**Background**
Canteens and quick-service kitchens struggle to staff the wok line through a whole shift. They need a floor-standing cooking robot: a cabinet with one wok and a robot that works in it. It cooks a stir-fried or simmered dish from prepared ingredients without a cook. One attendant fills it, takes the dish away and starts the next. The maker fabricates stainless kitchen equipment and will build 200 a year.

**Goals**
- Cook batches of 4 kg, with the cooking surface at up to 300 °C.
- Add at least four pre-cut ingredients, in at least three separate steps, and at least five liquids (oil included) and two powders.
- Stir, cover and simmer, serve the dish, then rinse the wok, all unattended.
- Serve into a gastronorm 1/2-65 pan (325 × 265 × 65 mm) that the attendant lifts out at the front.
- Carry 2 kg at the robot's tool flange, which follows ISO 9409-1-31.5-4-M5, so that other tools fit.

**Constraints**
- Floor space 1,350 mm wide and 1,050 mm deep, with doors shut and fixed fittings included.
- Nothing may rise above 2,400 mm, where the extraction hood begins.
- Mass no more than 280 kg.
- Supply: 400 V three-phase, 12 kW at most; water by G1/2; a floor drain.
- Steam, hot fat and daily washing. Parts that touch food must come clean by rinsing or lift out.
- The attendant at the front must be screened from spray.
- On an emergency stop no axis may drop its load. Overheating must cut the heat without relying on software.
- No press dies will be made for sheet panels.

The designer's answer:

**What the dish asks of the machine**

The wok with its coil and housing will weigh about 18 kg (an estimate), or 22 kg with a batch. The tool flange carries 2 kg. So the robot stirs, and the wok must pour by itself.

**1. A jointed arm beside a tilting wok**

A fixed agitator would stir, but it could not take other tools. A SCARA arm keeps its tool upright, while the bowl's wall rises at 60°, so the blade must lean. I take six axes.

The arm stands in a plinth at the rear left, 504 mm from the wok's axis. Hung overhead, it would need a portal across the open top and would drip into the food. Its wrist reaches 550 mm from the first axis and the blade's tip 385 mm further.

**2. Pouring sideways onto a moving pan**

The wok turns about a front-to-back axis, 68 mm left of its centre and 88 mm under the rim. At 95° its lip lies about 24 mm above the pan's rim, and the bowl's wall falls 35° towards it. The axis runs on to 135°.

A pan fixed under the lip would make the attendant reach beneath hot metal. A slide therefore carries it 175 mm, from the wok's centre line to the front. With the pan forward, rinse water falls into a sink in the deck.

- Torque needed: 22 kg × 9.81 × 0.10 m (a generous lever) = 22 Nm.
- Torque available: a 400 W servo on a 100:1 worm gives 60 Nm rated.

**3. A bowl that heats by induction**

The bowl is spun from 3 mm DC01 steel, because 304 couples poorly with the coil. It holds about 8.7 l. The drip rim is butt-welded and ground flush, so the pour crosses no joint. Nine M5 studs clamp the bowl to a spun 304 housing over a graphite gasket. The coil's leads leave through the 18 mm bore of the rear trunnion. The front trunnion floats in a self-aligning bearing, which takes up heat growth.

**4. Joints sized with the arm level**

Estimated masses are 6 kg for the upper arm, 2.5 kg for the elbow, 1.8 kg for the forearm and 0.7 kg for the wrist. The payload's centre lies 100 mm beyond the flange. For J2:

(2 × 0.67 + 0.7 × 0.50 + 1.8 × 0.38 + 2.5 × 0.26 + 6 × 0.13) × 9.81 = 37 Nm.

| Joint | Needs, Nm | Rated, Nm | Servo × ratio, Nm |
|---|---|---|---|
| J1 | 17 (18 N push at 0.94 m) | 40 | 0.64 × 100 |
| J2 | 37 | 50 | 0.64 × 100 |
| J3 | 12 | 24 | 0.32 × 100 |
| J4 | 6.9 (18 N at 0.385 m) | 7.8 | 0.16 × 80 |
| J5 | 3.6 | 7 | 0.16 × 100 |
| J6 | 1.2 (18 N at the blade's corner, 67 mm off the axis) | 3.5 | 0.095 × 50 |

The rated value is the lesser of what the servo gives after losses and what the reducer bears. J5 sets the stirring force: with the spatula hanging, 7 / 0.385 = 18 N at the tip (28 N at its 11 Nm peak). With a 0.7 kg spatula, 18 N takes J2 to at most 45 Nm and J3 to 18 Nm, both at full stretch. Class 12.9 screws grip J2's output to 150 Nm, against a peak of 107 Nm.

All six of the arm's reducers are sealed strain-wave units with crossed-roller bearings. J2, J3 and J5 sit in forks, with a ball bearing on a hollow hub at the idle side.

**5. Cables inside the arm**

Fat would coat an outside loom. The servo cables pass through hollow J1 and J4 and through the support hubs. In J1 and J4 a guide tube keeps them off the input sleeve, which turns at motor speed. Only the tool lock's lead and a purge-air hose run outside, from the forearm on.

**6. Ingredients from the right-hand wall**

The tilting wok and the lid sweep the room over the bowl, so no spout can stand there.

- **Liquids:** six pumps feed 2 mm jets in the wall. At 300 ml/min a jet leaves at 1.6 m/s and lands in the bowl.
- **Powders:** three dosers and a blower feed a spout aimed 30° down.
- **Solids:** four boxes ride on three tippers. The front one, full, needs under 6 Nm of its drive's 10 Nm.

**7. A lid that stands up behind the wok**

The lid is 402 mm across and covers the 392 mm bowl. It hinges 363 mm from the wok's centre, and a spring lets it settle by 6 mm. With its arm it weighs about 2.8 kg; at 0.25 m that is 7 Nm against 10 Nm. One knob frees lid and arm for washing.

**8. A cabinet folded, not pressed**

Skins and most frame tubes are 1.5 mm 304. Only the rail and post that carry the wok, and the rail behind the sink that holds up the arm's right side, have 3 mm walls. Skins of 2 mm would weigh a third more. The arm's foot stands on a 12 mm plate with two dowels, one in a hole and one in a slot, so a spare arm fits without reaming in place.

**9. Stopping safely**

J1 to J5 and the tilt have brakes; lid and tippers have self-locking worms. The emergency stop opens the contactor and removes the drives' torque. A separate limiter with its own probe opens the contactor at 320 °C.

**Making**

- Cabinet, brackets, cradles and doors: laser-cut and folded 304, welded or screwed. Every panel is flat or has only straight bends. The frame is sawn 304 tube.
- Bowl, rim, housing and lid: spun, so all are round.
- Arm links: sand-cast A356 with walls of mostly 4 to 6 mm, 1.2° draft and 2 mm of stock on machined faces.
- Hubs, tubes and flanges: turned from 6061 or 304.
- Arm covers (ABS) and boxes (PP): injection moulded. Spatula blade: silicone, pressed round a steel tang.
- Tipper and lid drive housings: investment cast.
- Bought: servos, reducers, bearings, belts, gear motors, coil, inverter, pumps, heater, switchgear, screen, glass, sink and pan.

**Assembly and service**

1. Weld frame, deck, sink, plinth and column.
2. Fit the pan slide, then hang the wok between tilt plate and front bracket.
3. Build the arm from its base upward, thread its cables and close its covers. Set it on its dowels and fix it with four M8 screws.
4. Add lid, spatula, control box, pumps, heater and screen.
5. Fit the tippers as one group, then doors, back panels and glass.

J1's motor comes out downward, through an opening in the arm plate. Hoses and switches are reached behind a cover on the column's side.

**Check against the brief**

The model that follows doesn't yet have the changes called for below. Flap and screens, a lighter cabinet, J6's brake, the arm's gaskets, the steel blade, the washable powder line and keyed plugs hold up its release.

- Floor space: met. 1,206 mm wide over feet and cover screws, 912 mm deep from the stop button to the rear fittings. J1 can swing the arm outside this, so the controller bars it.
- Height: met. 2,147 mm with arm and spatula stretched upright; the raised lid reaches 1,809 mm.
- Mass: about 250 kg dry, an estimate. Full heater, bottles and oil tank add about 20 kg. Screens round the top, as high as the stretched arm, add 4.1 m × 0.86 m × 3.6 kg/m² = 13 kg even in 3 mm polycarbonate, frames not counted. That makes 283 kg: missed. The cabinet must get lighter, and the whole is to be weighed.
- Batch of 4 kg: met in the wok, whose 8.7 l hold it down to 0.46 kg/l. The pan holds about 4.2 l to the brim, so a loose 4 kg dish needs two pans: missed for those. Pouring must then pause for a change of pan; will the buyer accept that, or smaller loose batches?
- Ingredients: met, with four boxes in three steps, six liquids and three powders. The boxes hold about 5 l, so a bulky leafy batch needs a refill. May the attendant do that mid-cook? If not, larger boxes and their tippers have to be worked out. The narrow box throws its food close to the bowl's left edge: its aim is to be tested.
- Payload 2 kg and ISO flange: met, with the payload's centre up to 100 mm beyond the flange.
- Power: not shown. The ratings add up to 8 + 2 + 1 + 0.4 + 0.24 = 11.6 kW. The arm is parked while the wok tilts, which leaves 12 − 11.2 = 0.8 kW for losses. These have to be worked out, and the inverter capped if they are higher. The single-phase loads are spread: the heater on L1, the arm on L2, the wok's drive and the 24 V supply on L3. L1 carries most, 12 + 9 = 21 A of the breaker's 25 A.
- Water and drain: met, G1/2 in and G1 1/2 out.
- Pan at the front: met. It is 325 mm wide and leaves through a 408 mm opening.
- 300 °C: bowl and limiter suit it. The silicone blade stands that only briefly, yet it stirs throughout: missed there. A 304 blade must replace it. Steel doesn't give way where the blade can meet baffle, lid, wok and boxes, so its shape and the moves that the controller must bar have to be worked out; its weight and its wear on the bowl are to be checked.
- Unattended cycle: covering is met. Stirring stiff batches with 18 N, emptying and rinsing are to be tested.
- Steam, fat and washing: reducers, bearings and small drives are sealed, but the arm's covers have no gaskets in the model yet. These must be added, then the whole tested.
- Cleaning: boxes, lid, spatula and pan lift out. The liquid lines can be flushed with hot water from their bottles, to be tested. The powder line neither lifts out nor can be rinsed: missed there. Canisters, metering wheels, manifold, hose and the column's cover over it must come off by hand clamps, whose tightness is to be tested.
- Spray: glass stands in front of the bowl, but splashes from pouring can leave by the serving opening: missed there. That opening and the top also let a hand reach moving parts. This needs a risk assessment. A flap with a safety switch must close the opening, and screens with switched doors must ring the top and hold back a straying arm. Their height and mass have to be worked out: 280 − 270 leaves 10 kg, which is too little.
- No dropped load: met for lid and tippers by their self-locking worms. J1 to J5 and the tilt have brakes, but their hold isn't shown: J2's needs 37 / 100 = 0.37 Nm at the motor, the tilt's 0.22 Nm. Brake torques and the sag before they grip have to be worked out. J6 has no brake, so an off-centre tool may turn: missed there. It must get a motor with a brake. That is too long for the wrist's bore, so the wrist must grow, and the loads on J4 and J5 are to be worked out again.
- Heat cut without software: met, by the limiter's own contact at 320 °C.
- No press dies for panels: met.
- 200 a year: not shown. Seven injection moulds have to be priced for it.

Two hazards stay open. The wok can hit the spatula when it tilts, so the controller must tilt it only with the arm parked; that interlock has to be written and tested. Some plugs on the control board are alike, so they must be keyed.

design.py (build123d, millimetres) builds the pieces and their assembly, and ends with product, the parts list, where each made piece names the folder of its shop programs. Its other words: bodies: what moves as one, the first standing still; joins: how the copies of a body hold; joints: a tree, each at 0 in the pose drawn; stops: copies that meet at the end of a range; couples: gears, screws, belts and cables; springs: their two ends; cables: drawn only; order: each copy with the way it comes from, and how far; show: about six seconds of the product at work; carries: the load of its use; yearly: how many are made in a year; spec: the ratings, loads, sizes and flows of such a product; drives: what moves each axis; tools: tool points with their payload. Part 1 of 7:

FILE: design.py
"""Automatic cooking station: a six-axis arm with a spatula, a tilting induction wok, its lid, three box tippers and a pan carrier in a stainless cabinet."""

from collections import namedtuple
from contextlib import contextmanager
from functools import cache
from math import acos, atan2, cos, degrees, dist, hypot, pi, radians, sin, sqrt, tan

from build123d import *


UP, DOWN, RIGHT, LEFT, BACK, FRONT = (0, 0, 1), (0, 0, -1), (1, 0, 0), (-1, 0, 0), (0, 1, 0), (0, -1, 0)
ORIGIN = [(0, 0, 0)]
CUT = Mode.SUBTRACT

# ---- Shop sizes
PITCH = {2.5: 0.45, 3: 0.5, 4: 0.7, 5: 0.8, 6: 1, 8: 1.25, 10: 1.5, 12: 1.75, 16: 2}
CLEAR = {2.5: 2.9, 3: 3.4, 4: 4.5, 5: 5.5, 6: 6.6, 8: 9, 10: 11}
CAP_HEAD = {2.5: (4.5, 2), 3: (5.5, 2.5), 4: (7, 3), 5: (8.5, 4), 6: (10, 5), 8: (13, 6)}  # across, key
DRAFT, POCKET_DRAFT, STOCK = 1.2, 2, 2  # sand castings
LEAD_IN, SLIP, GRIP = 0.5, 0.04, 0.04  # chamfer on seats; play of a pilot, taken off the shaft; interference of a pressed ring
BEARING_GRIP = 0.016  # a ball bearing's housing is bored to N7
COVER_WALL, COVER_SCREW, CLINCH_HOLE = 2.5, 3, 5.4
# Screws, set screws and nuts on the arm, the wok, the lid and the tippers go in with threadlocker.

# ---- Arm: links and pose
ARM_X, ARM_Y, ARM_Z = -324, 228, 1122
J2_FORWARD, J2_HIGH, UPPER_LENGTH, FORE_LENGTH, FLANGE_REACH = 50, 140, 255, 245, 74
POSE = dict(j1=-64, j2=6, j3=60, j4=35, j5=96, j6=-5)  # counted from: facing right, upright, stretched
TRAVEL = dict(j1=(-170, 170), j2=(-70, 110), j3=(-10, 145), j4=(-180, 180), j5=(-115, 115), j6=(-360, 360))

# ---- Arm: strain-wave reducers, servos, belts and bearings
Reducer = namedtuple("Reducer", "flange pilot tail hub length seat thick pcd count screw hub_pcd hub_count hub_screw hub_depth nose")
SIZE_20 = Reducer(90, 72, 62, 56, 38, 18, 10, 81, 6, 4, 42, 6, 5, 9, 4)
SIZE_17 = Reducer(79, 63, 54, 48, 37, 22, 8, 71, 6, 4, 34, 6, 4, 8, 4)
SIZE_14 = Reducer(70, 55, 48, 44, 30, 14, 7, 63, 6, 3, 33, 6, 3, 7, 3)
SIZE_11 = Reducer(52, 40, 34, 30, 18, 10, 4, 46, 4, 2.5, 21, 4, 3, 5, 3)
J6_SIZE = SIZE_11._replace(hub_pcd=13.5)  # its screws' heads lie inside the tool flange's pilot
# Screws of class 12.9 grip each output, at a friction of 0.15: 150 N m on size 20, 80 on 17, 45 on 14, 19 on J5 and 12 on J6; a dowel clocks it and bars slip.
DOWEL_LONG = {3: 8, 4: 10, 5: 12}
Servo = namedtuple("Servo", "square length pilot pcd screw flange shaft shaft_length cap")
SERVO_400 = Servo(60, 124, 50, 70, 4, 7, 14, 30, 40)
SERVO_200 = Servo(60, 98, 50, 70, 4, 7, 11, 24, 40)
SERVO_100 = Servo(40, 96, 30, 46, 3, 5, 8, 25, 36)
SERVO_50 = Servo(40, 76, 30, 46, 3, 5, 8, 18, 36)
SERVO_30 = Servo(28, 50, 20, 30, 2.5, 4, 5, 16, 24)
Belt = namedtuple("Belt", "teeth centres width")  # HTD 3M, one to one
J1_BELT, J3_BELT, J4_BELT, J5_BELT = Belt(48, 78, 9), Belt(24, 147, 9), Belt(32, 45, 6), Belt(20, 105, 6)
BELT_PITCH, BELT_BACK, PULLEY_RIM = 3, 1.2, 1.5
J1_SLEEVE, J4_SLEEVE, J3_STUB, J5_STUB = (28, 21), (20, 14), 8, 6  # hollow inputs: outside, bore
GuideTube = namedtuple("GuideTube", "outside bore length flange")
J1_GUIDE, J4_GUIDE, CAM_WEB = GuideTube(20, 18, 61, 23.5), GuideTube(13.2, 11.5, 68, 17), 2
J2_BEARING, J3_BEARING, J5_BEARING = (70, 90, 10), (40, 52, 7), (20, 32, 7)
MOTOR_PLATE, PLATE_SCREW, TENSION = 4, 4, 3

# ---- Arm: base, sunk in the plinth
BASE_TOP, BASE_FOOT, BASE_BACK, BASE_HALF, BASE_WALL, FOOT_THICK = -10, -150, -120, 54, 6, 12
FOOT_BOLTS = [(x, y) for x in (-100, 44) for y in (-72, 72)]
FOOT_DOWELS, DOWEL_SLOT = [(-28, -72), (-28, 72)], (6 + SLIP, 8)  # the first dowel stands in a hole, the second in a slot that points at it: width, length
J1_FACE, J1_PLATE_Z = 18, -47
J1_POSTS = [(x, y) for x in (-19, 19) for y in (-39, 39)]
BASE_PLUGS, PLUG_PAD, PAD_FACE = [(-55, -105), (-10, -105)], 60, ((-84, 19), (-124, -78))
SOCKET_FLANGE, SOCKET_PITCH, SOCKET_BARREL, SOCKET_LONG = 33.3, 27, 26, 44  # MIL-DTL-26482, shell 18
COLLAR_D, COLLAR_HIGH, COLLAR_PCD, COLLAR_GROOVE, HATCH = 150, 13, 128, (7.2, 10), 1.5

# ---- Arm: shoulder and upper arm
Cheek = namedtuple("Cheek", "big small length screws")
FORK, CHEEK_FLOOR, CHEEK_RIM, BARREL_HALF, COVER_HIGH, WALL = 66.5, 72, 92, 64.5, 21, 5
SHOULDER_CHEEK = Cheek(59, 42, 102, [(60, -43), (60, 43), (138, 0)])
SHOULDER_LEAN, BLOCK_BACK, BLOCK_FRONT, BLOCK_LOW, BLOCK_TOP, BLOCK_HALF = 38, -48, 72, 16, 70, 62
GAUGE_GROOVE, TRAY_FLOOR, TRAY_SCREWS = (16, 30), 27, [(x, y) for x in (-39, 62) for y in (-50, 50)]
J2_SEAT, J2_FACE, J2_BORE, J2_HUB_PCD, J2_HUB_D, HUB_FLANGE, J2_MOTOR_Y = 82, 78, 91, 100, 108, 5, 30
UPPER_CHEEK = Cheek(52, 50, 141, [(0, -46.5), (0, 46.5), (121, -44.5), (121, 44.5)])
BARREL_R, BODY_HALF, BODY_TOP, NECK_HALF, GATE_FLAT = 57, 48, 138, 62, 57.8
SCOOP_R, SCOOP_TILT, SCOOP_X = 66, 33, 89
J3_SEAT, J3_PLATE_Y, J3_BELT_LEAN = 78, 81, 6
J3_POSTS = [(31, -20), (31, 20)]  # from the motor's shaft, along and across the belt
CHEEK_HOLES, CHEEK_HOLE = [(UPPER_CHEEK.small, y, 114) for y in (-80, 80)], (5, 2)  # across, deep

# ---- Arm: elbow, forearm and wrist
ELBOW_BACK, ELBOW_FRONT, ELBOW_TOP, ELBOW_LOW, ELBOW_HALF, ELBOW_BOSS = -62, 62, 50, -78, 53, 48
ELBOW_CHIN, ELBOW_RECESS, ELBOW_COVER_HIGH = (22, -48), (-46, 10, 35, 6), 20
ELBOW_SCREWS = [(y, z) for y in (-42, 42) for z in (39, -67)]
J3_SPOT, J4_PLATE_X, J4_POSTS = 47, 15, [(0, -33), (0, 33)]
SKIRT_D, FORE_BACK, FORE_ROOT_HALF, FORE_END_R, FORE_BODY_END, J4_SPOT = 80, 92, 41, 37, 190, 89
FORE_FORK, FORE_SEAT, FORE_RIM, FORE_WALL, FORE_MOUTH = 33, 38, 45, 4, 44
FORE_SCREWS = [(x, s * z) for x, z in ((104, 34), (192, 33), (264, 25.5)) for s in (-1, 1)]
FORE_COVER_LOW, FORE_COVER_HIGH, FORE_RAMP = 15, 23, (118, 178)
J5_POSTS, J5_HUB_BORE, WEAR_SLEEVE = [(30, -18), (30, 18)], 15, 17
AIR_PORTS, LOCK_LEAD = [(118, -16), (174, -16)], (146, -4)
WRIST_R, WRIST_HALF, WRIST_FLAT, NOSE_D, NOSE_END, WRIST_BORE, WRIST_DEPTH, J5_SPOT, CARRIER_D = 31, 31.5, 25, 56, 45, 40, -19, 22, 36
ADAPTER_FLANGE, ADAPTER_FLOOR, J6_MOTOR_X, SLEEVE_END, SLEEVE_WELL, FLANGE_WELL = 3, -1.5, 37, 68, 8, 8
TOOL_FLANGE, TOOL_PCD, TOOL_PILOT, TOOL_PIN = 40, 31.5, 20, 5  # ISO 9409-1-31.5-4-M5
# Each joint has a drilled mark on both its links. They meet at 0 degrees (J3: at 90), where the multi-turn encoder's count is set.
ZERO_MARK, J2_MARK = (3, 1), 25  # across, deep; degrees above the level

# ---- Tool
COUPLING_D, COUPLING_LONG, COUPLING_SPIGOT, SHANK_D, LOCK_AT, PURGE_AT = 54, 26, 4, 18, 16, 7
COUPLING_PORTS = [(RIGHT, LOCK_AT, 8, 16), (BACK, PURGE_AT, 5, 12)]  # way, level, thread, spot face
HOLDER_D, HOLDER_LONG, HOLDER_RIM, STEM_IN, HOLDER_HOLE = 38, 34, 50, 25, (4, 3, 25)  # the hole: across, deep, level
STEM_D, STEM_END, TANG_LAP, TANG_WIDE, TANG_THICK, TANG_BEND, BLADE_ANGLE = 10, 232, 18, 12, 4, 272, 24
BLADE_START, BLADE_LONG, BLADE_WIDE, BLADE_THICK = 8, 116, 94, 9

# ---- Cabinet
HALF, FACE, REAR, TOP, DECK = 600, -425, 425, 1290, 795
SKIN, TUBE, TUBE_WALL, TUBE_R, HEAVY_WALL, HEAVY_R = 1.5, 40, 1.5, 3, 3, 5
INSIDE, FRAME_FRONT, FRAME_REAR, FRAME_LOW, FRAME_TOP, LEG_LOW = HALF - SKIN, -394, REAR - 2 * SKIN, 110, DECK - SKIN, 100
FLOOR = FRAME_LOW + TUBE + SKIN
LINER, LINER_SEAM, SEAM_FLANGE = FRAME_REAR - TUBE - SKIN, -55, 15
ARM_RAILS, ARM_POSTS_Y, HEADER_Y, ARM_PLATE = (-452, -214), (150, 322), 110, 12
PLINTH_RIGHT, PLINTH_FRONT, PLINTH_CORNER, PLINTH_TOP = -165, 115, 35, ARM_Z - HATCH  # the corner is cut off for the tilting wok
PLINTH_OPENING, HATCH_SCREWS = (-456, -258, 138, 338), [(x, y) for x in (-468, -238) for y in (134, 342)]
LEDGE_LEFT, LEDGE_FRONT, LEDGE_TOP = -69, 126, 822
COLUMN, CONSOLE_LEFT, CONSOLE_BACK, CONSOLE_LOW, CONSOLE_KNEE, CONSOLE_LEAN = 305, 277, -365, 777, 1062, 8
APRON_LOW, SILL, NOTCH, NOTCH_LOW, NOTCH_TOP = 765, 837, (-432, -24), 801, 979
WINDOW_RIGHT, WINDOW_TOP, BORDER_SIDE, BORDER, GLASS, BORDER_THICK, WINDOW_POST = 275, 1286, 36, 31, 5, 2, 15
SIDE_WINDOW = (-385, 45, 812, 1224)
DOOR_LOW, DOOR_TOP, DOOR_DEEP, DOOR_GAP, DOOR_PIVOT, LUG, DOOR_WASHER = 110, 760, 22, 4, 13, 6, 1.6
DOOR_OPENS = round(270 - 2 * degrees(atan2(DOOR_PIVOT, FRAME_FRONT - FACE - DOOR_PIVOT)))  # until its face lies on the side's edge
CATCH_X, CATCH_SCREWS, STRIKE, TAPPING_PILOT = 40, (-20, 20), 2, 3.3
PULL, BREAKER_WINDOW = (58, 438, 50, 376), (-512, 249, 98, 122)  # middle, width, height
SCREEN, SCREEN_UP, SCREEN_SCREWS = (286, 222), 114, [(x, y) for x in (-110, 110) for y in (-102, 102)]
PANEL_TOP, PANEL_THICK, BUTTON_Z, BUTTONS, PANEL_HOLE = 1021, 2, 902, (-115, -69, 0, 69, 115), 22.3
CONSOLE_MID = (CONSOLE_LEFT + HALF) / 2
REAR_FLANGE, SERVICE_TOP = 62, 260  # the strip with the supplies stays on when the back panel comes off
REAR_SCREWS, SERVICE_SCREWS = [(x, z) for x in (-548, 548) for z in (300, 600, 900, 1220)], [(x, z) for x in (-548, 548) for z in (162, 240)]
COLUMN_OPENING, COLUMN_SCREWS = (-370, 60, 840, 1240), [(y, z) for y in (-382, 72) for z in (850, 1040, 1230)]
MAINS_GLAND, WATER_INLET, DRAIN_OUTLET, DRAIN_BRANCH = (-510, 190), (470, 210), (40, 210), 46
DECK_DRAINS, DRAIN_D, DRAIN_LEDGE, HANDLE, HANDLE_GAP = [(-515, -135), (142, -135)], 76, 4, (96, 40, 8), 32
SINK, SINK_DEEP, SINK_CORNER, SINK_FALL, SINK_DRAIN = (-372, -92, -255, 85), 100, 30, 2, (-232, 20)  # 8 l, under the wok's lip; its floor falls by so many degrees
DRAINS = [(*p, DECK) for p in DECK_DRAINS] + [(*SINK_DRAIN, DECK - SINK_DEEP)]

# ---- Wok
WOK_X, WOK_Y, BOWL_TOP, RIM_R, RIM_HIGH, RIM_SEAM, ROOT_GAP = 54, -105, 1151, 238, 20, 230, 0.15
BAND_R, BAND_LOW, CONE_TOP_R, CONE_LOW_R, CONE_LOW = 212, 1000, 169, 110, 903
BOWL, BOWL_R, BOWL_DEEP, BOWL_ARC, BOWL_SLOPE, WOK_GASKET, STUD_PCD = 3, 196, 120, 180, 60, 2, 448
HOUSING_TOP = BOWL_TOP - BOWL - WOK_GASKET
COIL_GAP, COIL_THICK, COIL_PCD, FAN, FAN_HOLES, FAN_FILTER, LIMITER_ANGLE = 12, 10, 376, 120, 105, 2, 25
COIL_LOW = BOWL_TOP - BOWL_DEEP - BOWL - COIL_GAP - COIL_THICK
TILT_X, TILT_Z, TILT_RANGE = -14, 1063, 135
EAR, EAR_CENTRE, EAR_RADII = 8, (-25, 1131), (29, 102)
PIN_D, TRUNNION_D, TRUNNION_SEAT, TRUNNION_BORE, TRUNNION_IN, KEY, KEY_DEEP, BUSH_SEAT = 20, 35, 30, 18, 184, (8, 7, 50), 4, 10
SWIVEL, SWIVEL_RELIEF, JOURNAL_LONG = (15, 26, 12, 9), (22, 12.5), 13.5  # ISO 12240-1, GE15: bore, outside, width of ball and ring
BRACKET_Y, BRACKET_THICK, BRACKET_HEAD, BRACKET_STEM, BRACKET_TAPER = -337, 15, 68, 30, (982, 931)
TILT_PLATE_Y, TILT_PLATE, GEARBOX_WIDE, GEARBOX_PCD, WORM_DROP, WORM_FLANGE = 140, 10, 92, 85, 50, 80
POST_TOP, POST_BOLTS, HOOD_TOP, HOOD_SCREWS, HOME_SENSOR = 972, (935, 957), 1126, (-40, 40), (50, -10)
WASH_NOZZLE = (-213, 1102)

# ---- Lid
LID_R, LID_DEEP, LID_SHEET, LID_DISC, LID_BUTTON = 201, 50, 0.8, 154, 36
LID_REACH, LID_OFFSET, LID_SKEW, LID_RANGE, LID_GIVE = 363, 94, 9, 90, 6
LID_SHAFT, LID_POST, LID_ARM, KNOB_Z, KNOB_D, LID_GUIDE, LID_BUSH = 16, (40, 8, 160), (44, 70, 6), 126, 56, 12, 20
BAFFLE, BAFFLE_Y, BAFFLE_SCREWS, BAFFLE_HOLES = (220, 16, 92), -47, (34, 72), (4, 7)  # width, low, high; holes: across, pitch
LID_SPRING = (20, 1.6)  # outside, wire
BAFFLE_RIM, BAFFLE_CORNER = 4, 16
SHELF, SHELF_SCREWS, LID_POST_X, DOUBLER = 4, [(x, 24) for x in (-58, 10, 52)], 22, 6
BOTTLE_X, BOTTLE_Y, BOTTLE_D, BOTTLE_LOW, BOTTLE_COLLAR = 262, 225, 76, 1140, (82, 1308, 1350)

# ---- Box tippers; axes and drives hang under the column's top
TIP_X, TIP_HIGH, TIP_PITCH, TIP_RANGE, FEEDER_PLATE = 290, 22, 128, 135, 4
TIP_YS = [WOK_Y + k * TIP_PITCH for k in (-1, 0, 1)]
CRADLE_WIDE, CRADLE_NECK, CRADLE_THICK, CRADLE_TOP, TIP_SHAFT, TIP_PIN = 87, 50, 4, 39.5, 15, 8
MOTOR_SHAFT, SOCKET_DEEP, CROSS_PIN, CROSS_PIN_LONG, CROSS_PIN_AT = 10, 16, 4, 14, 7
DRIVE_WIDE, DRIVE_WALL, DRIVE_FOOT, DRIVE_SPAN, DRIVE_SCREWS, DRIVE_FEET = 39, 4, 4, (-24, 100), [(x, z) for x in (-12, 28) for z in (-14, 14)], [(-30, 19.5), (106, 10), (106, 29)]
LUG_WIDE, LUG_FEET, LEAD_HOLE = 10, (-19, 19), 12
SEAL_D, SEAL_NECK, DRIVE_BACK, JOURNAL_BUSH, SCREW_WELL = 16, 11, 3, 10, (8, 2.2)
BOX_WIDE, BOX_FOOT, BOX_WALL, BOX_TAPER = 88, 4, 1.6, 5
TALL_BOX, NARROW_BOX, LOW_BOX = (178, 141), (74, 141), (178, 127)  # length, height
TALL_AT, NARROW_AT, LOW_AT = 139, 266, 106
BOX_RIBS, BOX_RIB = (-18, -6, 6, 18), (0.8, 3.4, 0.5)  # on the tall box: places; width below and above, height
FEEDER_SCREWS = [(x, y) for x in (450, 570) for y in (-297, 80)]
# The tilting wok and the lid sweep all the room over the bowl, so the spouts aim into it from the wall
# 300 ml/min leave a 2 mm jet at 1.6 m/s and cross the rim's level 170 to 210 out; 1 l/min of water, through 3 mm, 290 out. The bowl spans 30 to 415.
NOZZLE_Z, NOZZLE_D, NOZZLE_OUT, NOZZLE_IN, JET_LONG, JET_PCD, SEASONING_HOSE, POWDER_HOSE = 1222, 44, 4, 8, 24, 24, 8, 16
POWDER_Z, POWDER_DIP, POWDER_OUT, POWDER_IN = 1228, 30, 34, 16  # aimed so many degrees down, at the bowl's bottom
NOZZLE_YS = [WOK_Y - 20, WOK_Y + 24]

# ---- Serving pan, gastronorm 1/2-65
PAN_X, PAN_Y, PAN, PAN_LOW, PAN_STEP, PAN_TRAVEL, CARRIER = -226, -280, (325, 265, 64), 798, 824, 175, 3
MODULE_X, RAIL_X, GUIDE_SCREWS, CARRIAGE_SCREWS, SEALING_WASHER = -56, -402, (-335, -190, -40), (-18, 18), 1
PAN_SENSOR, PAN_LEADS, PAN_LEAD_HOLE = (-62, -392), (-90, 146), 16

# ---- Inside the base
BOX_LEFT, BOX_RIGHT, BOX_FRONT, BOX_BACK, BOX_TOP, BOX_SHEET = -555, -105, -372, -222, 640, 2
BOX_COVER_SCREWS = [(x, z) for x in (-543, -117) for z in (190, 600)]
BOX_FEET, BOX_EAVES = [(x, -300) for x in (-500, -160)], 12
# The box's roof is closed: mains, arm and power cables enter its back, the board's leads and the other signals its right side.
ARM_ENTRY, POWER_ENTRY, BOARD_ENTRY, SIGNAL_ENTRY = (-465, 398), (-310, 398), (-266, 215), (-266, 405)
BACK_GROMMETS, SIDE_GROMMETS = [MAINS_GLAND, ARM_ENTRY, POWER_ENTRY], [BOARD_ENTRY, SIGNAL_ENTRY]
Device = namedtuple("Device", "wide high deep x z")
ARM_CONTROLLER, WOK_DRIVE = Device(260, 150, 110, -392, 515), Device(50, 150, 120, -200, 515)
DIN_Z, DIN_SPAN = 330, (-470, -130)
SUPPLY, CONTACTOR, SAFETY_RELAY, TERMINALS = Device(60, 120, 110, -375, DIN_Z), Device(45, 80, 85, -310, DIN_Z), Device(23, 100, 110, -265, DIN_Z), Device(64, 50, 45, -205, DIN_Z)
FUSES, BREAKER_WIDE, BOX_LIP = Device(24, 70, 45, -426, DIN_Z), 72, 19
LOW_FUSES, LIMITER = Device(32, 70, 45, -455, DIN_Z), Device(23, 100, 110, -155, DIN_Z)
BREAKER_AT, BREAKER_SHOULDER, DIN_HIGH = (BREAKER_WINDOW[0] + 14, BREAKER_WINDOW[1] + 16), 44, 7.5  # DIN 43880, on a rail to EN 60715
BREAKER_RAIL, BREAKER_RAIL_Y = (BREAKER_AT[0] - 42, BREAKER_AT[0] + 42), BOX_FRONT + BREAKER_SHOULDER + DIN_HIGH
FLOOR_EARTH, AIR_PUMP_AT, AIR_PUMP_HIGH = (-540, -150), (-90, 250), 60
BOARD, BOARD_AT, BOARD_HOLES, BOARD_POST = (200, 100, 1.6), (-265, 212), [(x, y) for x in (-95, 0, 95) for y in (-45, 45)], 8
SUPPLY_PLUG, RELAY_PLUG, BUS_PLUG, MOTOR_PLUGS = (-92, 31), (-92, 17), (-92, 0), [(x, 42) for x in (-70, -40, 20, 47, 74)]
LOAD_PLUGS, SENSOR_PLUGS = [(s * (12 + 10 * k), -42) for s in (-1, 1) for k in range(8)], [(92, y) for y in (-24, -10, 6, 22)]
INVERTER, INVERTER_AT, HEATER, HEATER_AT = (330, 240, 130), (-330, 200), (220, 330), (380, 230)
HEATER_PORTS, DIVERTER_LONG, DIVERTER_PORT = (-45, 45), 70, 45  # outlet and inlet, G1/2
PUMP_PANEL, PUMP_Y, PUMP_Z, PUMP_XS = (20, 556, 4), -240, 700, [70 + 87 * k for k in range(6)]
HOSE_SLOT_Z, HOSE_LOW_Z = PUMP_Z - 54, 425  # where the hoses pass the panel
DOSER_XS, DOSER_Z, DOSER_OUTLET, MANIFOLD_Z, MANIFOLD_D = (170, 280, 390), 510, 14, 455, POWDER_HOSE + 2 * SKIN
DOSER_TOP, DOSER_DEEP, DOSER_FLAP = 98, 120, 70  # the flap lies 145 under the front rail: it opens upright, and a scoop goes in
BOTTLE_XS, BOTTLES_Y, OIL_X = [75 + 78 * k for k in range(5)], -305, 490


# ======== Features that many pieces share


def ring(count, pcd, start=0.0, centre=(0, 0)):
    return [(centre[0] + pcd / 2 * cos(radians(start + 360 * k / count)), centre[1] + pcd / 2 * sin(radians(start + 360 * k / count))) for k in range(count)]


def grid(xs, ys):
    return [(x, y) for x in xs for y in ys]


def at_x(x, points):
    return [(x, y, z) for y, z in points]


def at_y(y, points):
    return [(x, y, z) for x, z in points]


def at_z(z, points):
    return [(x, y, z) for x, y in points]


def along(start, angle, points):
    """Points given along and across a line that leaves start at that angle."""
    c, s = cos(radians(angle)), sin(radians(angle))
    return [(start[0] + u * c - v * s, start[1] + u * s + v * c) for u, v in points]


def facing(spot, way, x=None):
    return Location(Plane(origin=spot, z_dir=way, x_dir=x or (BACK if abs(way[0]) > 0.9 else RIGHT)))


def turn(profile, spots=ORIGIN, way=UP, mode=Mode.ADD):
    """Revolves a profile of (radius, height) about way at each spot."""
    with BuildPart(mode=Mode.PRIVATE) as tool:
        with BuildSketch(Plane.XZ):
            Polygon(*profile, align=None)
        revolve(axis=Axis.Z)
    with Locations(*[facing(spot, way) for spot in spots]):
        add(tool.part, mode=mode)


def rod(d, low, high, spots=ORIGIN, way=UP, mode=Mode.ADD, bore=0):
    turn([(bore / 2, low), (d / 2, low), (d / 2, high), (bore / 2, high)], spots, way, mode)


def boss(d, low, high, spots, way, mode=Mode.ADD):
    """A cast boss or core print: d across at its top, with draft."""
    turn([(0, low), (d / 2 + (high - low) * tan(radians(POCKET_DRAFT)), low), (d / 2, high), (0, high)], spots, way, mode)


def drill(d, depth, spots, way=UP):
    """Holes that open toward way."""
    rod(d, -depth, 0, spots, way, CUT)


def seat(d, depth, spots, way=UP, above=0):
    """A bore with a lead-in."""
    r = d / 2
    turn([(0, -depth), (r, -depth), (r, -LEAD_IN), (r + LEAD_IN, 0), *[(r + LEAD_IN, above)] * bool(above), (0, above)], spots, way, CUT)


def tap(size, depth, spots, way=UP):
    """Blind threads, with the core hole that runs on under them."""
    core, end = (size - PITCH[size]) / 2, depth + 2 * PITCH[size]
    turn([(0, 0), (size / 2, 0), (size / 2, -depth), (core, -depth), (core, -end), (0, -end - 0.36 * core)], spots, way, CUT)


def dimple(d, depth, spots, way=UP):
    """Shallow holes with the drill's point, in a face that may be curved."""
    turn([(0, 1), (d / 2, 1), (d / 2, -depth), (0, -depth - 0.18 * d)], spots, way, CUT)


def block(xs, ys, zs, mode=Mode.ADD, r=0, axis=Axis.Z):
    """A box between limits, with its edges along one axis rounded."""
    with BuildPart(mode=Mode.PRIVATE) as tool:
        with Locations((min(xs), min(ys), min(zs))):
            Box(abs(xs[1] - xs[0]), abs(ys[1] - ys[0]), abs(zs[1] - zs[0]), align=Align.MIN)
        if r:
            fillet(tool.edges().filter_by(axis), r)
    add(tool.part, mode=mode)


def outline(corners):
    """A face through corners (x, y) or (x, y, radius)."""
    with BuildSketch(mode=Mode.PRIVATE) as face:
        points = [c[:2] for c in corners]
        area = sum(a[0] * b[1] - a[1] * b[0] for a, b in zip(points, points[1:] + points[:1]))
        Polygon(*(points if area > 0 else points[::-1]), align=None)
        for x, y, *r in corners:
            if r and r[0]:
                fillet(face.vertices().sort_by_distance((x, y, 0))[0], r[0])
    return face.sketch


def oblong(x0, x1, y0, y1, r=0):
    return outline([(x0, y0, r), (x1, y0, r), (x1, y1, r), (x0, y1, r)])


def link_outline(big, small, length, start=(0, 0), angle=0):
    """Two circles and the lines that touch both."""
    c = (big - small) / length
    s = sqrt(1 - c * c)
    a, b, tip, d, e, heel = along(start, angle, [(big * c, -big * s), (length + small * c, -small * s), (length + small, 0), (length + small * c, small * s), (big * c, big * s), (-big, 0)])
    with BuildSketch(mode=Mode.PRIVATE) as face:
        with BuildLine():
            Line(a, b)
            ThreePointArc(b, tip, d)
            Line(d, e)
            ThreePointArc(e, heel, a)
        make_face()
    return face.sketch


def slab(face, plane, low, high, mode=Mode.ADD, taper=0, edge=0):
    """Extrudes a face from low to high along the plane's normal; it tapers toward high, where its edge may be rounded."""
    with BuildPart(mode=Mode.PRIVATE) as tool:
        flat = face.face() if high > low else -face.face()
        extrude(Pos(0, 0, low) * flat, amount=abs(high - low), taper=taper)
        if edge:
            fillet(tool.faces().sort_by(Axis.Z)[-1 if high > low else 0].edges(), edge)
    add(plane.location * tool.part, mode=mode)


def lean(depth):
    """How much a drafted wall stands out at the parting."""
    return depth * tan(radians(DRAFT))


def cover_screw_pillars(spots, high):
    boss(9.6, -high, 0.5, at_z(0, spots), DOWN, CUT)


def cover_screw_wells(spots, high):
    boss(7, -high, 0, at_z(4, spots), DOWN, CUT)
    drill(CLEAR[COVER_SCREW], 4, at_z(4, spots))


Dome = namedtuple("Dome", "section high edge screws")  # section(inset) is the outline, drawn in
CROWN = [(0, 0), (0.3, 0.04), (0.58, 0.17), (0.8, 0.4), (0.94, 0.7), (1, 1)]  # shares of the height and of the edge


def dome_room(shape):
    with BuildPart(mode=Mode.PRIVATE) as room:
        loft([Pos(0, 0, z * (shape.high - COVER_WALL)) * shape.section(COVER_WALL + f * (shape.edge - 1)).face() for z, f in CROWN])
        cover_screw_pillars(shape.screws, shape.high)
    return room.part


def dome(shape):
    """A crowned cover: a loft, hollowed by a smaller one."""
    room = dome_room(shape)
    with BuildPart(mode=Mode.PRIVATE) as cover:
        loft([Pos(0, 0, z * shape.high) * shape.section(f * shape.edge).face() for z, f in CROWN])
        add(room, mode=CUT)
        cover_screw_wells(shape.screws, shape.high)
    return cover.part


# ======== Standard parts


@cache
def make_cap_screw(size, length):
    across, key = CAP_HEAD[size]
    with BuildPart() as screw:
        turn([(0, -length), (0.39 * size, -length), (size / 2, 0.12 * size - length), (size / 2, 0), (across / 2, 0), (across / 2, 0.9 * size), (across / 2 - 0.1 * size, size), (0, size)])
        with BuildSketch(Plane.XY.offset(size)):
            RegularPolygon(key / 2, 6, major_radius=False)
        extrude(amount=-0.55 * size, mode=CUT)
    return screw.part


@cache
def make_button_screw(size, length):
    r, high = 0.95 * size, 0.55 * size
    with BuildPart() as screw:
        turn([(0, -length), (0.39 * size, -length), (size / 2, 0.12 * size - length), (size / 2, 0), (r, 0), (r, 0.15 * high), (0.9 * r, 0.4 * high), (0.41 * r, high), (0, high)])
        with BuildSketch(Plane.XY.offset(high)):
            RegularPolygon(0.31 * size, 6, major_radius=False)
        extrude(amount=-0.65 * high, mode=CUT)
    return screw.part


@cache
def make_set_screw(size, length):
    with BuildPart() as screw:
        turn([(0, -length), (0.39 * size, -length), (size / 2, 0.12 * size - length), (size / 2, 0), (0, 0)])
        with BuildSketch():
            RegularPolygon(size / 4, 6, major_radius=False)
        extrude(amount=-0.39 * length, mode=CUT)
    return screw.part


@cache
def make_ring(outside, bore, high):
    """Bearing rings, seals, bushes and pins."""
    with BuildPart() as part:
        rod(outside, 0, high, bore=bore)
    return part.part


@cache
def make_o_ring(bore, cord):
    with BuildPart() as part:
        Torus((bore + cord) / 2, cord / 2)
    return part.part


def race(bearing):
    """Where a ball bearing's inner ring ends."""
    return bearing[0] + 0.32 * (bearing[1] - bearing[0])


@cache
def make_bearing_ring(bearing, outer):
    bore, outside, wide = bearing
    r, play = race(bearing) / 2, 0.02 * outer
    track = [(r + play, 0), (r + play, 0.3 * wide - play), (r + 2 + play, 0.3 * wide - play), (r + 2 + play, 0.7 * wide + play), (r + play, 0.7 * wide + play), (r + play, wide)]
    edge = (outside if outer else bore) / 2
    with BuildPart() as part:
        turn([(edge, 0), *track, (edge, wide)])
    return part.part


def shifted(path, by):
    """The polyline that runs by to the left of path."""
    ways = [(Vector(*b) - Vector(*a)).normalized() for a, b in zip(path, path[1:])]
    out = []
    for p, u, v in zip(path, ways[:1] + ways, ways + ways[-1:]):
        middle = (u + v) / (1 + u.dot(v))
        out.append((p[0] - by * middle.Y, p[1] + by * middle.X))
    return out


def strip(path, thick, radius, side=1):
    """The section of a sheet that lies to the left (1), to the right (-1) or astride (0) of path; radius is the inner one, or one for each bend."""
    radii = radius if isinstance(radius, list) else [radius] * (len(path) - 2)
    turns = [(b[0] - a[0]) * (c[1] - b[1]) > (b[1] - a[1]) * (c[0] - b[0]) for a, b, c in zip(path, path[1:], path[2:])]
    left, right = shifted(path, thick * (side + 1) / 2), shifted(path, thick * (side - 1) / 2)
    inner = [0, *(r + thick * (not t) for r, t in zip(radii, turns)), 0]
    outer = [0, *(r + thick * t for r, t in zip(radii, turns)), 0]
    return outline([(*p, r) for p, r in zip(right, outer)] + [(*p, r) for p, r in zip(left, inner)][::-1])


def folded(path, thick, plane, low, high, radius=None, side=1):
    """Sheet that is bent along path, from low to high across it."""
    slab(strip(path, thick, radius or thick, side), plane, low, high)


def spun(path, thick, radius, side=1):
    """Sheet that is spun about z."""
    revolve(Plane.XZ * strip(path, thick, radius, side), Axis.Z)


def upright(face, y0, y1, mode=Mode.ADD):
    """A face drawn in x and z, from y0 to y1."""
    slab(face, Plane.XZ, -y0, -y1, mode)


@cache
def make_tube(length, wide=TUBE, wall=TUBE_WALL, r=TUBE_R):
    """Square tube along z."""
    with BuildPart() as tube:
        with BuildSketch():
            RectangleRounded(wide, wide, r)
            RectangleRounded(wide - 2 * wall, wide - 2 * wall, r - wall, mode=CUT)
        extrude(amount=length)
    return tube.part


@cache
def make_nut(size, across, high):
    with BuildPart() as nut:
        with BuildSketch():
            RegularPolygon(across / 2, 6, major_radius=False)
            Circle(size / 2, mode=CUT)
        extrude(amount=high)
    return nut.part


@cache
def make_clinch_nut():
    with BuildPart() as nut:
        turn([(2, -0.9), (2.7, -0.9), (2.7, 0), (3.95, 0), (3.95, 2), (2, 2)])
    return nut.part


@cache
def make_tapping_screw():
    with BuildPart() as screw:
        turn([(0, -9.5), (1, -9.5), (2.1, -7.5), (2.1, 0), (4, 0), (4, 1.8), (2.6, 3.1), (0, 3.1)])
    return screw.part


# ======== Arm: bought drive parts


def flange_holes(size, centre=(0, 0)):
    return ring(size.count, size.pcd, 45 if size.count == 4 else 0, centre)


def hub_holes(size, centre=(0, 0)):
    return ring(size.hub_count, size.hub_pcd, 45 if size.hub_count == 4 else 0, centre)


def hub_dowel(size):
    return ring(1, size.hub_pcd, 90)


def servo_holes(servo, centre=(0, 0)):
    return ring(4, servo.pcd, 45, centre)


def cup(size):
    """The flexspline's radius, and the level of its bottom."""
    return 0.41 * size.tail, -size.hub_depth - 2


@cache
def make_reducer_case(size):
    """Circular spline and the outer ring of the crossed-roller bearing; the output face is z = 0."""
    r, floor = cup(size)
    back = -size.seat - size.thick
    with BuildPart() as case:
        turn([(size.hub / 2 + 0.05, -size.nose), (size.pilot / 2 - 0.5, -size.nose), (size.pilot / 2 - SLIP / 2, -size.nose - 0.5), (size.pilot / 2 - SLIP / 2, -size.seat), (size.flange / 2, -size.seat), (size.flange / 2, back),
              (size.tail / 2 - SLIP / 2, back), (size.tail / 2 - SLIP / 2, 0.5 - size.length), (size.tail / 2 - 0.5, -size.length), (r + 0.05, -size.length), (r + 0.05, floor - 0.05), (size.hub / 2 + 0.05, floor - 0.05)])
        drill(CLEAR[size.screw], size.thick, at_z(-size.seat, flange_holes(size)))
    return case.part


@cache
def make_reducer_output(size, bore):
    """Flexspline cup and the inner ring of the crossed-roller bearing."""
    r, floor = cup(size)
    with BuildPart() as output:
        turn([(bore / 2, 0), (size.hub / 2 - 0.5, 0), (size.hub / 2 - SLIP / 2, -0.5), (size.hub / 2 - SLIP / 2, floor), (r, floor), (r, 1 - size.length), (r - 0.8, 1 - size.length), (r - 0.8, floor), (bore / 2, floor)])
        drill(size.hub_screw, size.hub_depth, at_z(0, hub_holes(size)))
        drill(size.hub_screw, DOWEL_LONG[size.hub_screw] / 2, at_z(0, hub_dowel(size)))
    return output.part


@cache
def make_wave_generator(size, shaft, bore, reach):
    """The cam with its bearing, on a sleeve or stub that stands reach behind the reducer."""
    r, floor = cup(size)
    with BuildPart() as cam:
        rod(2 * r - 1.7, 1 - size.length, 0.72 * -size.length)
        rod(shaft, -size.length - reach, floor - 0.05)
        if bore:
            rod(bore, -size.length - reach, 0, mode=CUT)
        block((shaft / 2 - 0.5, shaft), (-shaft, shaft), (-size.length - reach, -size.length - 1), CUT)
    return cam.part


def make_direct_wave_generator(size, hub, servo, socket):
    """The cam that sits on a servo's shaft: the flat drives it, and a screw draws its web against the shaft's end."""
    r, end = cup(size)[0], socket - size.length
    with BuildPart() as cam:
        rod(2 * r - 1.7, 1 - size.length, 0.72 * -size.length)
        rod(hub, -size.length, end + CAM_WEB)
        drill(servo.shaft, socket, [(0, 0, end)])
        drill(CLEAR[servo.screw], CAM_WEB, [(0, 0, end)], DOWN)
        block((servo.shaft / 2 - 0.5, servo.shaft / 2 + 0.5), (-0.3 * servo.shaft, 0.3 * servo.shaft), (-size.length, end))
    return cam.part


@cache
def make_servo_case(servo):
    """Stator, brake and encoder; the flange's face is z = 0."""
    half, cap = servo.square / 2, 0.22 * servo.length
    with BuildPart() as case:
        slab(oblong(-half, half, -half, half, 0.1 * servo.square), Plane.XY, cap - servo.length, 0)
        relief = (servo.pcd / 2 - CAP_HEAD[servo.screw][0] / 2 - 0.3) * sqrt(2)
        for a in range(0, 360, 90):
            slab(outline(along((0, 0), a, [(relief - half, half), (half, relief - half), (half + 1, half + 1)])), Plane.XY, -servo.length, -servo.flange, CUT)
        rod(servo.cap, -servo.length, cap - servo.length)
        rod(servo.pilot - SLIP, 0, 2.5)
        drill(CLEAR[servo.screw], servo.flange, at_z(0, servo_holes(servo)))
        rod(servo.shaft + 0.06, cap - servo.length, 3, mode=CUT)
        rod(0.5 * servo.square + 0.6, -0.5 * servo.length - 0.05, -servo.flange - 2.95, mode=CUT)
    return case.part


@cache
def make_servo_rotor(servo, end_thread=0):
    with BuildPart() as rotor:
        rod(servo.shaft, 0.22 * servo.length + 1 - servo.length, servo.shaft_length)
        rod(0.5 * servo.square, -0.5 * servo.length, -servo.flange - 3)
        block((servo.shaft / 2 - 0.5, servo.shaft), (-servo.shaft, servo.shaft), (4, servo.shaft_length), CUT)
        if end_thread:
            drill(servo.screw, end_thread, [(0, 0, servo.shaft_length)])
    return rotor.part


def pulley_r(belt):
    return belt.teeth * BELT_PITCH / 2 / pi - 0.38


def pulley_wide(belt):
    return belt.width + 2 * PULLEY_RIM


@cache
def make_pulley(belt, bore):
    """Flanged, with an M3 set screw toward +x."""
    r, wide = pulley_r(belt), pulley_wide(belt)
    with BuildPart() as pulley:
        with BuildSketch():
            Circle(r)
            with PolarLocations(r - 0.3, belt.teeth):
                Circle(0.9, mode=CUT)
        extrude(amount=wide)
        rod(2 * r + 4, 0, 1, at_z(0, [(0, 0)]) + at_z(wide - 1, [(0, 0)]))
        drill(bore + 0.02, wide, [(0, 0, wide)])
        rod(3, 0, r + 1, [(0, 0, wide / 2)], RIGHT, CUT)
    return pulley.part


@cache
def make_belt(belt):
    r = pulley_r(belt)
    with BuildPart() as band:
        with BuildSketch(Plane.XY.offset(PULLEY_RIM)):
            with Locations((belt.centres / 2, 0)):
                SlotCenterToCenter(belt.centres, 2 * (r + BELT_BACK))
                SlotCenterToCenter(belt.centres, 2 * r, mode=CUT)
        extrude(amount=belt.width)
    return band.part


@cache
def make_round_socket():
    half, r = SOCKET_FLANGE / 2, SOCKET_BARREL / 2
    with BuildPart() as socket:
        turn([(0, -8), (r, -8), (r, 0), (14.3, 0), (14.3, 8), (16, 8), (16, 26), (12, 28), (9, SOCKET_LONG), (0, SOCKET_LONG)])
        block((-half, half), (-half, half), (0, 2), r=3)
        drill(CLEAR[3], 2, at_z(2, socket_screws((0, 0))))
    return socket.part


def socket_screws(*centres):
    return [(x + u * SOCKET_PITCH / 2, z + v * SOCKET_PITCH / 2) for x, z in centres for u, v in grid((-1, 1), (-1, 1))]


# ======== Arm: made pieces


def motor_plate(servo, posts, corners):
    """A plate that carries a servo and slides along x on slots, which sets the belt's tension."""
    with BuildPart() as plate:
        with BuildSketch():
            add(outline(corners))
            Circle(servo.pilot / 2 + 0.1, mode=CUT)
            with Locations(*posts):
                SlotCenterToCenter(TENSION, CLEAR[PLATE_SCREW], mode=CUT)
        extrude(amount=MOTOR_PLATE)
        drill(servo.screw, MOTOR_PLATE, at_z(MOTOR_PLATE, servo_holes(servo)))
    return plate.part


def make_j1_motor_plate():
    return motor_plate(SERVO_200, J1_POSTS, [(x, y, 8) for x, y in ((-32, -45.5), (32, -45.5), (32, 45.5), (-32, 45.5))])


def make_j3_motor_plate():
    return motor_plate(SERVO_100, J3_POSTS, [(-21.5, -21.5, 8), (39, -27, 4), (39, 27, 4), (-21.5, 21.5, 8)])


def make_j4_motor_plate():
    return motor_plate(SERVO_50, J4_POSTS, [(-21, -22, 3), (-9, -40, 3), (9, -40, 3), (21, -22, 3), (21, 22, 3), (9, 40, 3), (-9, 40, 3), (-21, 22, 3)])


def make_j5_motor_plate():
    return motor_plate(SERVO_50, J5_POSTS, [(-22, -25, 4), (38, -25, 4), (38, 25, 4), (-22, 25, 4)])


def guide_tube(tube, size, seat_d):
    """Pressed into a hollow reducer's output, whose face is z = 0; it keeps the loom off the input sleeve, which turns at the motor's speed"""
    r, bore, held, floor = tube.outside / 2, tube.bore / 2, (seat_d + GRIP) / 2, cup(size)[1]
    with BuildPart() as guide:
        turn([(bore + 1, 2), (bore, 1), (bore, 0.3 - tube.length), (bore + 0.3, -tube.length), (r, -tube.length), (r, floor + 0.5), (held, floor + 1.5), (held, 0), (tube.flange / 2, 0), (tube.flange / 2, 2)])
    return guide.part


def make_j1_guide_tube():
    return guide_tube(J1_GUIDE, SIZE_20, J1_SLEEVE[1])


def make_j4_guide_tube():
    return guide_tube(J4_GUIDE, SIZE_14, J4_SLEEVE[1])


def j1_posts():
    return along((-J1_BELT.centres, 0), 0, J1_POSTS)


def base_outline(wall):
    g = lean(BASE_TOP - BASE_FOOT) - wall
    return outline([(BASE_BACK - g, -BASE_HALF - g, 16 - wall), (BASE_HALF + g, -BASE_HALF - g, 40 - wall), (BASE_HALF + g, BASE_HALF + g, 40 - wall), (BASE_BACK - g, BASE_HALF + g, 16 - wall)])


@cache
def base_pattern():
    """A bell on a foot flange"""
    low = BASE_FOOT - STOCK
    with BuildPart() as body:
        slab(base_outline(0), Plane.XY, low, BASE_TOP - 3, taper=DRAFT, edge=6)
        slab(oblong(BASE_BACK - 6, BASE_HALF + 6, -84, 84, 14), Plane.XY, low, BASE_FOOT + FOOT_THICK + STOCK, taper=DRAFT)
        boss(SIZE_20.flange + 4, -4, STOCK, [(0, 0, BASE_TOP)], UP)
        slab(oblong(-75, 10, BASE_HALF - 2, PLUG_PAD + STOCK + 1.5, 1), Plane.XY, low, -86, taper=DRAFT)
    return body.part


@cache
def base_core():
    """The room of the first motor, printed through the foot"""
    low = BASE_FOOT - STOCK
    with BuildPart() as core:
        slab(base_outline(BASE_WALL), Plane.XY, low, BASE_TOP - 11, taper=DRAFT, edge=4)
        slab(base_outline(BASE_WALL), Plane.XY, low, low - 30, taper=POCKET_DRAFT)
        for x, y in j1_posts():
            slab(oblong(x - 7, x + 7, *sorted((y * 0.82, y * 1.5)), 4), Plane.XY, BASE_TOP - 10, J1_PLATE_Z + MOTOR_PLATE - STOCK, CUT, POCKET_DRAFT)
        boss(SIZE_20.tail - 2 * STOCK - 1, -12, 3, [(0, 0, BASE_TOP - 10)], UP)
    return core.part


def make_base():
    post_face = J1_PLATE_Z + MOTOR_PLATE
    with BuildPart() as base:
        add(base_pattern())
        add(base_core(), mode=CUT)
        block((-200, 200), (-200, 200), (BASE_TOP, 50), CUT)
        block((-200, 200), (-200, 200), (-200, BASE_FOOT), CUT)
        seat(SIZE_20.tail, 14, [(0, 0, BASE_TOP)])
        tap(SIZE_20.screw, 7.5, at_z(BASE_TOP, flange_holes(SIZE_20)))
        drill(8, FOOT_THICK + STOCK, at_z(BASE_FOOT, FOOT_BOLTS), DOWN)
        seat(6, FOOT_THICK + STOCK, at_z(BASE_FOOT, FOOT_DOWELS[:1]), DOWN)
        with BuildSketch(Plane.XY.offset(BASE_FOOT)):
            with Locations(FOOT_DOWELS[1]):
                SlotOverall(DOWEL_SLOT[1], DOWEL_SLOT[0], rotation=90)
        extrude(amount=FOOT_THICK + STOCK, mode=CUT)
        chamfer(base.edges(Select.LAST).group_by(Axis.Z)[0], LEAD_IN)
        block((-J1_BELT.centres - 35, 35 - J1_BELT.centres), (-47, 47), (-100, post_face), CUT, 10)
        tap(PLATE_SCREW, 9, at_z(post_face, j1_posts()), DOWN)
        block(PAD_FACE[0], (PLUG_PAD, PLUG_PAD + 8), PAD_FACE[1], CUT, 8, Axis.Y)
        drill(SOCKET_BARREL + 1, 14, at_y(PLUG_PAD, BASE_PLUGS), BACK)
        drill(3, 14, at_y(PLUG_PAD, socket_screws(*BASE_PLUGS)), BACK)
    return base.part


# The mouths and ways of the zero marks, link by link
MARKS = {
    "collar": [([(COLLAR_D / 2, 0, 5)], RIGHT)],  # meets the groove in the shoulder's front
    "shoulder": [(at_y(-CHEEK_FLOOR, along((J2_FORWARD, J2_HIGH), J2_MARK, [(SHOULDER_CHEEK.big, 0)])), RIGHT)],
    "upper arm": [(at_y(4 - BARREL_HALF, along((0, 0), J2_MARK, [(BARREL_R, 0)])), RIGHT), ([(0, -FORK - 4, UPPER_LENGTH + UPPER_CHEEK.big)], UP)],
    "elbow": [([(0, 4 - BARREL_HALF, ELBOW_BOSS), (ELBOW_FRONT - 5, 0, ELBOW_TOP + 1)], UP)],
    "forearm": [([(ELBOW_FRONT + 7, 0, SKIRT_D / 2), (FORE_LENGTH, FORE_FORK + 3, FORE_END_R)], UP)],
    "wrist": [([(0, WRIST_HALF - 3, WRIST_R)], UP)],
    "nose sleeve": [([(-NOSE_D / 2, 0, 12)], LEFT)],  # meets the tool flange's pin hole
}

def zero_marks(link):
    for spots, way in MARKS[link]:
        dimple(*ZERO_MARK, spots, way)


def make_collar():
    """Seals the plinth round the first reducer with an O-ring."""
    r, bore, (low, high) = COLLAR_D / 2, SIZE_20.pilot / 2 + 0.2, COLLAR_GROOVE
    with BuildPart() as collar:
        turn([(47, 0), (r, 0), (r, COLLAR_HIGH - 3), (r - 2, COLLAR_HIGH - 1), (bore + LEAD_IN, COLLAR_HIGH - 1), (bore, COLLAR_HIGH - 1.5), (bore, high), (bore + 1.4, high), (bore + 1.4, low), (bore, low), (bore, 5.5), (bore + 1, 4.5), (47, 4.5)])
        tap(4, 7, at_z(0, ring(4, COLLAR_PCD, 45)), DOWN)
        zero_marks("collar")
    return collar.part


def cheek_outline(cheek, grow, start=(0, 0), angle=0):
    return link_outline(cheek.big + grow, cheek.small + grow, cheek.length, start, angle)


SHOULDER_AXIS, UPPER_AXIS = ((J2_FORWARD, J2_HIGH), -90 - SHOULDER_LEAN), ((0, UPPER_LENGTH), -90)


def cheek(shape, axis):
    """One side of a fork, toward -y, with the pocket that its cover closes and the bosses of the cover's screws."""
    top = CHEEK_RIM + STOCK
    slab(cheek_outline(shape, lean(CHEEK_RIM), *axis), Plane.XZ, 0, top, taper=DRAFT)
    slab(cheek_outline(shape, 0.5 - WALL, *axis), Plane.XZ, top, CHEEK_FLOOR, CUT, POCKET_DRAFT, 3)
    boss(8.5, CHEEK_FLOOR - 1, top, at_y(0, along(*axis, shape.screws)), FRONT)


def face_cheeks(rim, screws):
    for s in (-1, 1):
        block((-400, 400), (s * rim, s * 200), (-400, 400), CUT)
        tap(COVER_SCREW, 8, at_y(s * rim, screws), (0, s, 0))


@cache
def shoulder_pattern():
    j2 = [(J2_FORWARD, 0, J2_HIGH)]
    with BuildPart() as body:
        cheek(SHOULDER_CHEEK, SHOULDER_AXIS)
        boss(J2_HUB_D + 3, CHEEK_FLOOR - 1, J2_SEAT + STOCK, j2, FRONT)
        slab(oblong(BLOCK_BACK - 1.3, BLOCK_FRONT + 1.3, BLOCK_LOW - STOCK - 1.3, BLOCK_TOP + STOCK + 1.3, 4), Plane.XZ, 0, BLOCK_HALF, taper=DRAFT, edge=3)
        mirror(about=Plane.XZ)
    return body.part


@cache
def shoulder_core():
    """The gap of the fork, the cable tray under it and the windows from the tray to the cheeks."""
    top = BLOCK_TOP + STOCK
    with BuildPart() as core:
        slab(oblong(BLOCK_BACK - 25, J2_FORWARD + 85, top - 1.4, J2_HIGH + 85, 3), Plane.XZ, 0, FORK, taper=DRAFT)
        with BuildPart():
            block((BLOCK_BACK + 6, BLOCK_FRONT - 6), (WALL - BLOCK_HALF, 0), (TRAY_FLOOR, top + 2))
            rod(13, TRAY_FLOOR - 1, top + 3, at_z(0, TRAY_SCREWS), mode=CUT)
            block((BLOCK_BACK, BLOCK_BACK + 9), (-70, -50), (TRAY_FLOOR - 1, top + 3), CUT)
            block((BLOCK_FRONT - 10, BLOCK_FRONT), (-70, -50), (TRAY_FLOOR - 1, top + 3), CUT)
        slab(oblong(-22, 14, 37, 64, 10), Plane.XZ, 50, CHEEK_FLOOR + 6, taper=POCKET_DRAFT)
        boss(J2_BORE - 2 * STOCK - 2, FORK - 1, CHEEK_RIM + 10, [(J2_FORWARD, 0, J2_HIGH)], FRONT)
        mirror(about=Plane.XZ)
    return core.part


def make_shoulder():
    j2 = [(J2_FORWARD, J2_HIGH)]
    with BuildPart() as shoulder:
        add(shoulder_pattern())
        add(shoulder_core(), mode=CUT)
        face_cheeks(CHEEK_RIM, along(*SHOULDER_AXIS, SHOULDER_CHEEK.screws))
        block((-100, 100), (-100, 100), (0, BLOCK_LOW), CUT)
        block((BLOCK_BACK - 20, BLOCK_FRONT + 20), (-BLOCK_HALF - 1, BLOCK_HALF + 1), (BLOCK_TOP, BLOCK_TOP + 6), CUT)
        seat(SIZE_20.hub, J1_FACE - BLOCK_LOW, [(0, 0, BLOCK_LOW)], DOWN)
        drill(J1_SLEEVE[1] + 3, 20, [(0, 0, J1_FACE)], DOWN)
        drill(SIZE_20.hub, 1, [(0, 0, TRAY_FLOOR)])
        drill(CLEAR[SIZE_20.hub_screw], 12, at_z(J1_FACE, hub_holes(SIZE_20)), DOWN)
        tap(COVER_SCREW, 8, at_z(BLOCK_TOP, TRAY_SCREWS))
        drill(*GAUGE_GROOVE, [(BLOCK_FRONT + 6, 0, BLOCK_LOW)], DOWN)  # for the zeroing gauge
        for s in (-1, 1):
            drill(J2_HUB_D + 1, CHEEK_RIM - J2_SEAT, at_y(s * CHEEK_RIM, j2), (0, s, 0))
            seat(J2_BORE, J2_SEAT - FORK, at_y(s * J2_SEAT, j2), (0, s, 0))
            tap(4, 9, at_y(s * J2_SEAT, ring(6, J2_HUB_PCD, 0, j2[0])), (0, s, 0))
        drill(SIZE_20.hub_screw, 12, at_z(J1_FACE, hub_dowel(SIZE_20)), DOWN)
        zero_marks("shoulder")
    return shoulder.part


def make_tray_lid():
    with BuildPart() as lid:
        slab(oblong(BLOCK_BACK + 3, BLOCK_FRONT - 1, 2 - BLOCK_HALF, BLOCK_HALF - 2, 4), Plane.XY, 0, 2)
        drill(CLEAR[COVER_SCREW], 2, at_z(2, TRAY_SCREWS))
    return lid.part


SHOULDER_DOME = Dome(lambda inset: cheek_outline(SHOULDER_CHEEK, -inset), COVER_HIGH, 20, SHOULDER_CHEEK.screws)


@cache
def make_shoulder_cover():
    with BuildPart() as cover:
        add(dome(SHOULDER_DOME))
    return cover.part


def make_j2_output_hub():
    """Joins the second reducer's output to the shoulder's cheek; z = 0 lies on the cheek"""
    r, spigot, face = J2_HUB_D / 2, J2_BORE / 2 - SLIP, J2_FACE - J2_SEAT
    with BuildPart() as hub:
        turn([(8, face), (SIZE_20.hub / 2, face), (SIZE_20.hub / 2, face - 2), (SIZE_20.hub / 2 + LEAD_IN, face - 2.5), (spigot - LEAD_IN, face - 2.5), (spigot, face - 2), (spigot, 0), (r, 0), (r, HUB_FLANGE - LEAD_IN), (r - LEAD_IN, HUB_FLANGE), (8, HUB_FLANGE)])
        drill(CLEAR[4], HUB_FLANGE, at_z(HUB_FLANGE, ring(6, J2_HUB_PCD)))
        drill(CLEAR[SIZE_20.hub_screw], HUB_FLANGE - face, at_z(HUB_FLANGE, hub_holes(SIZE_20)))
        drill(SIZE_20.hub_screw, HUB_FLANGE - face, at_z(HUB_FLANGE, hub_dowel(SIZE_20)))
    return hub.part


def support_hub(flange, thick, spigot, bearing, shoulder, bore, holes, screw):
    """A hollow stub axle: it is screwed to a cheek at z = 0 and reaches into the bearing that starts shoulder below."""
    r, journal, end = spigot / 2 - SLIP, (bearing[0] - 0.02) / 2, -shoulder - bearing[2]
    with BuildPart() as hub:
        turn([(bore / 2 + 1.5, thick), (bore / 2, thick - 1.5), (bore / 2, end + LEAD_IN), (bore / 2 + LEAD_IN, end), (journal - LEAD_IN, end), (journal, end + LEAD_IN), (journal, -shoulder), (race(bearing) / 2 - 0.2, -shoulder),
              (race(bearing) / 2 - 0.2, 2 - shoulder), (r - LEAD_IN, 2 - shoulder), (r, 2 + LEAD_IN - shoulder), (r, 0), (flange / 2, 0), (flange / 2, thick - LEAD_IN), (flange / 2 - LEAD_IN, thick)])
        drill(CLEAR[screw], thick, at_z(thick, holes))
    return hub.part


def make_j2_support_hub():
    return support_hub(J2_HUB_D, HUB_FLANGE, J2_BORE, J2_BEARING, J2_SEAT - BARREL_HALF, 63, ring(6, J2_HUB_PCD), 4)


def make_j3_support_hub():
    return support_hub(SIZE_17.flange, HUB_FLANGE, SIZE_17.pilot, J3_BEARING, J3_SEAT - BARREL_HALF, 33, flange_holes(SIZE_17), SIZE_17.screw)


def make_j5_support_hub():
    return support_hub(SIZE_11.flange, SIZE_11.thick, SIZE_11.pilot, J5_BEARING, FORE_SEAT - WRIST_HALF, J5_HUB_BORE, flange_holes(SIZE_11), SIZE_11.screw)


J3_MOTOR = along((0, UPPER_LENGTH), -90 - J3_BELT_LEAN, [(J3_BELT.centres, 0)])[0]


def j3_posts():
    return along(J3_MOTOR, 90 - J3_BELT_LEAN, J3_POSTS)


def scoop(grow, mode):
    """The hollow in the upper arm's front that the forearm folds into."""
    rod(2 * (SCOOP_R + grow), -130, 90, [(SCOOP_X, 0, BODY_TOP)], (-sin(radians(SCOOP_TILT)), 0, cos(radians(SCOOP_TILT))), mode)


@cache
def upper_arm_pattern():
    with BuildPart() as body:
        cheek(UPPER_CHEEK, UPPER_AXIS)
        boss(SIZE_17.flange + 6, CHEEK_FLOOR - 1, J3_SEAT + STOCK, [(0, 0, UPPER_LENGTH)], FRONT)
        slab(oblong(-BODY_HALF - 1.3, BODY_HALF + 1.3, 0, 110, 0), Plane.XZ, 0, NECK_HALF, taper=DRAFT, edge=4)
        turn([(0, 0), (BARREL_R + lean(BARREL_HALF), 0), (BARREL_R, BARREL_HALF - 1), (BARREL_R - 1, BARREL_HALF), (0, BARREL_HALF)], way=FRONT)
        mirror(about=Plane.XZ)
        boss(10, CHEEK_FLOOR - 1, J3_PLATE_Y + STOCK, at_y(0, j3_posts()), BACK)
    return body.part
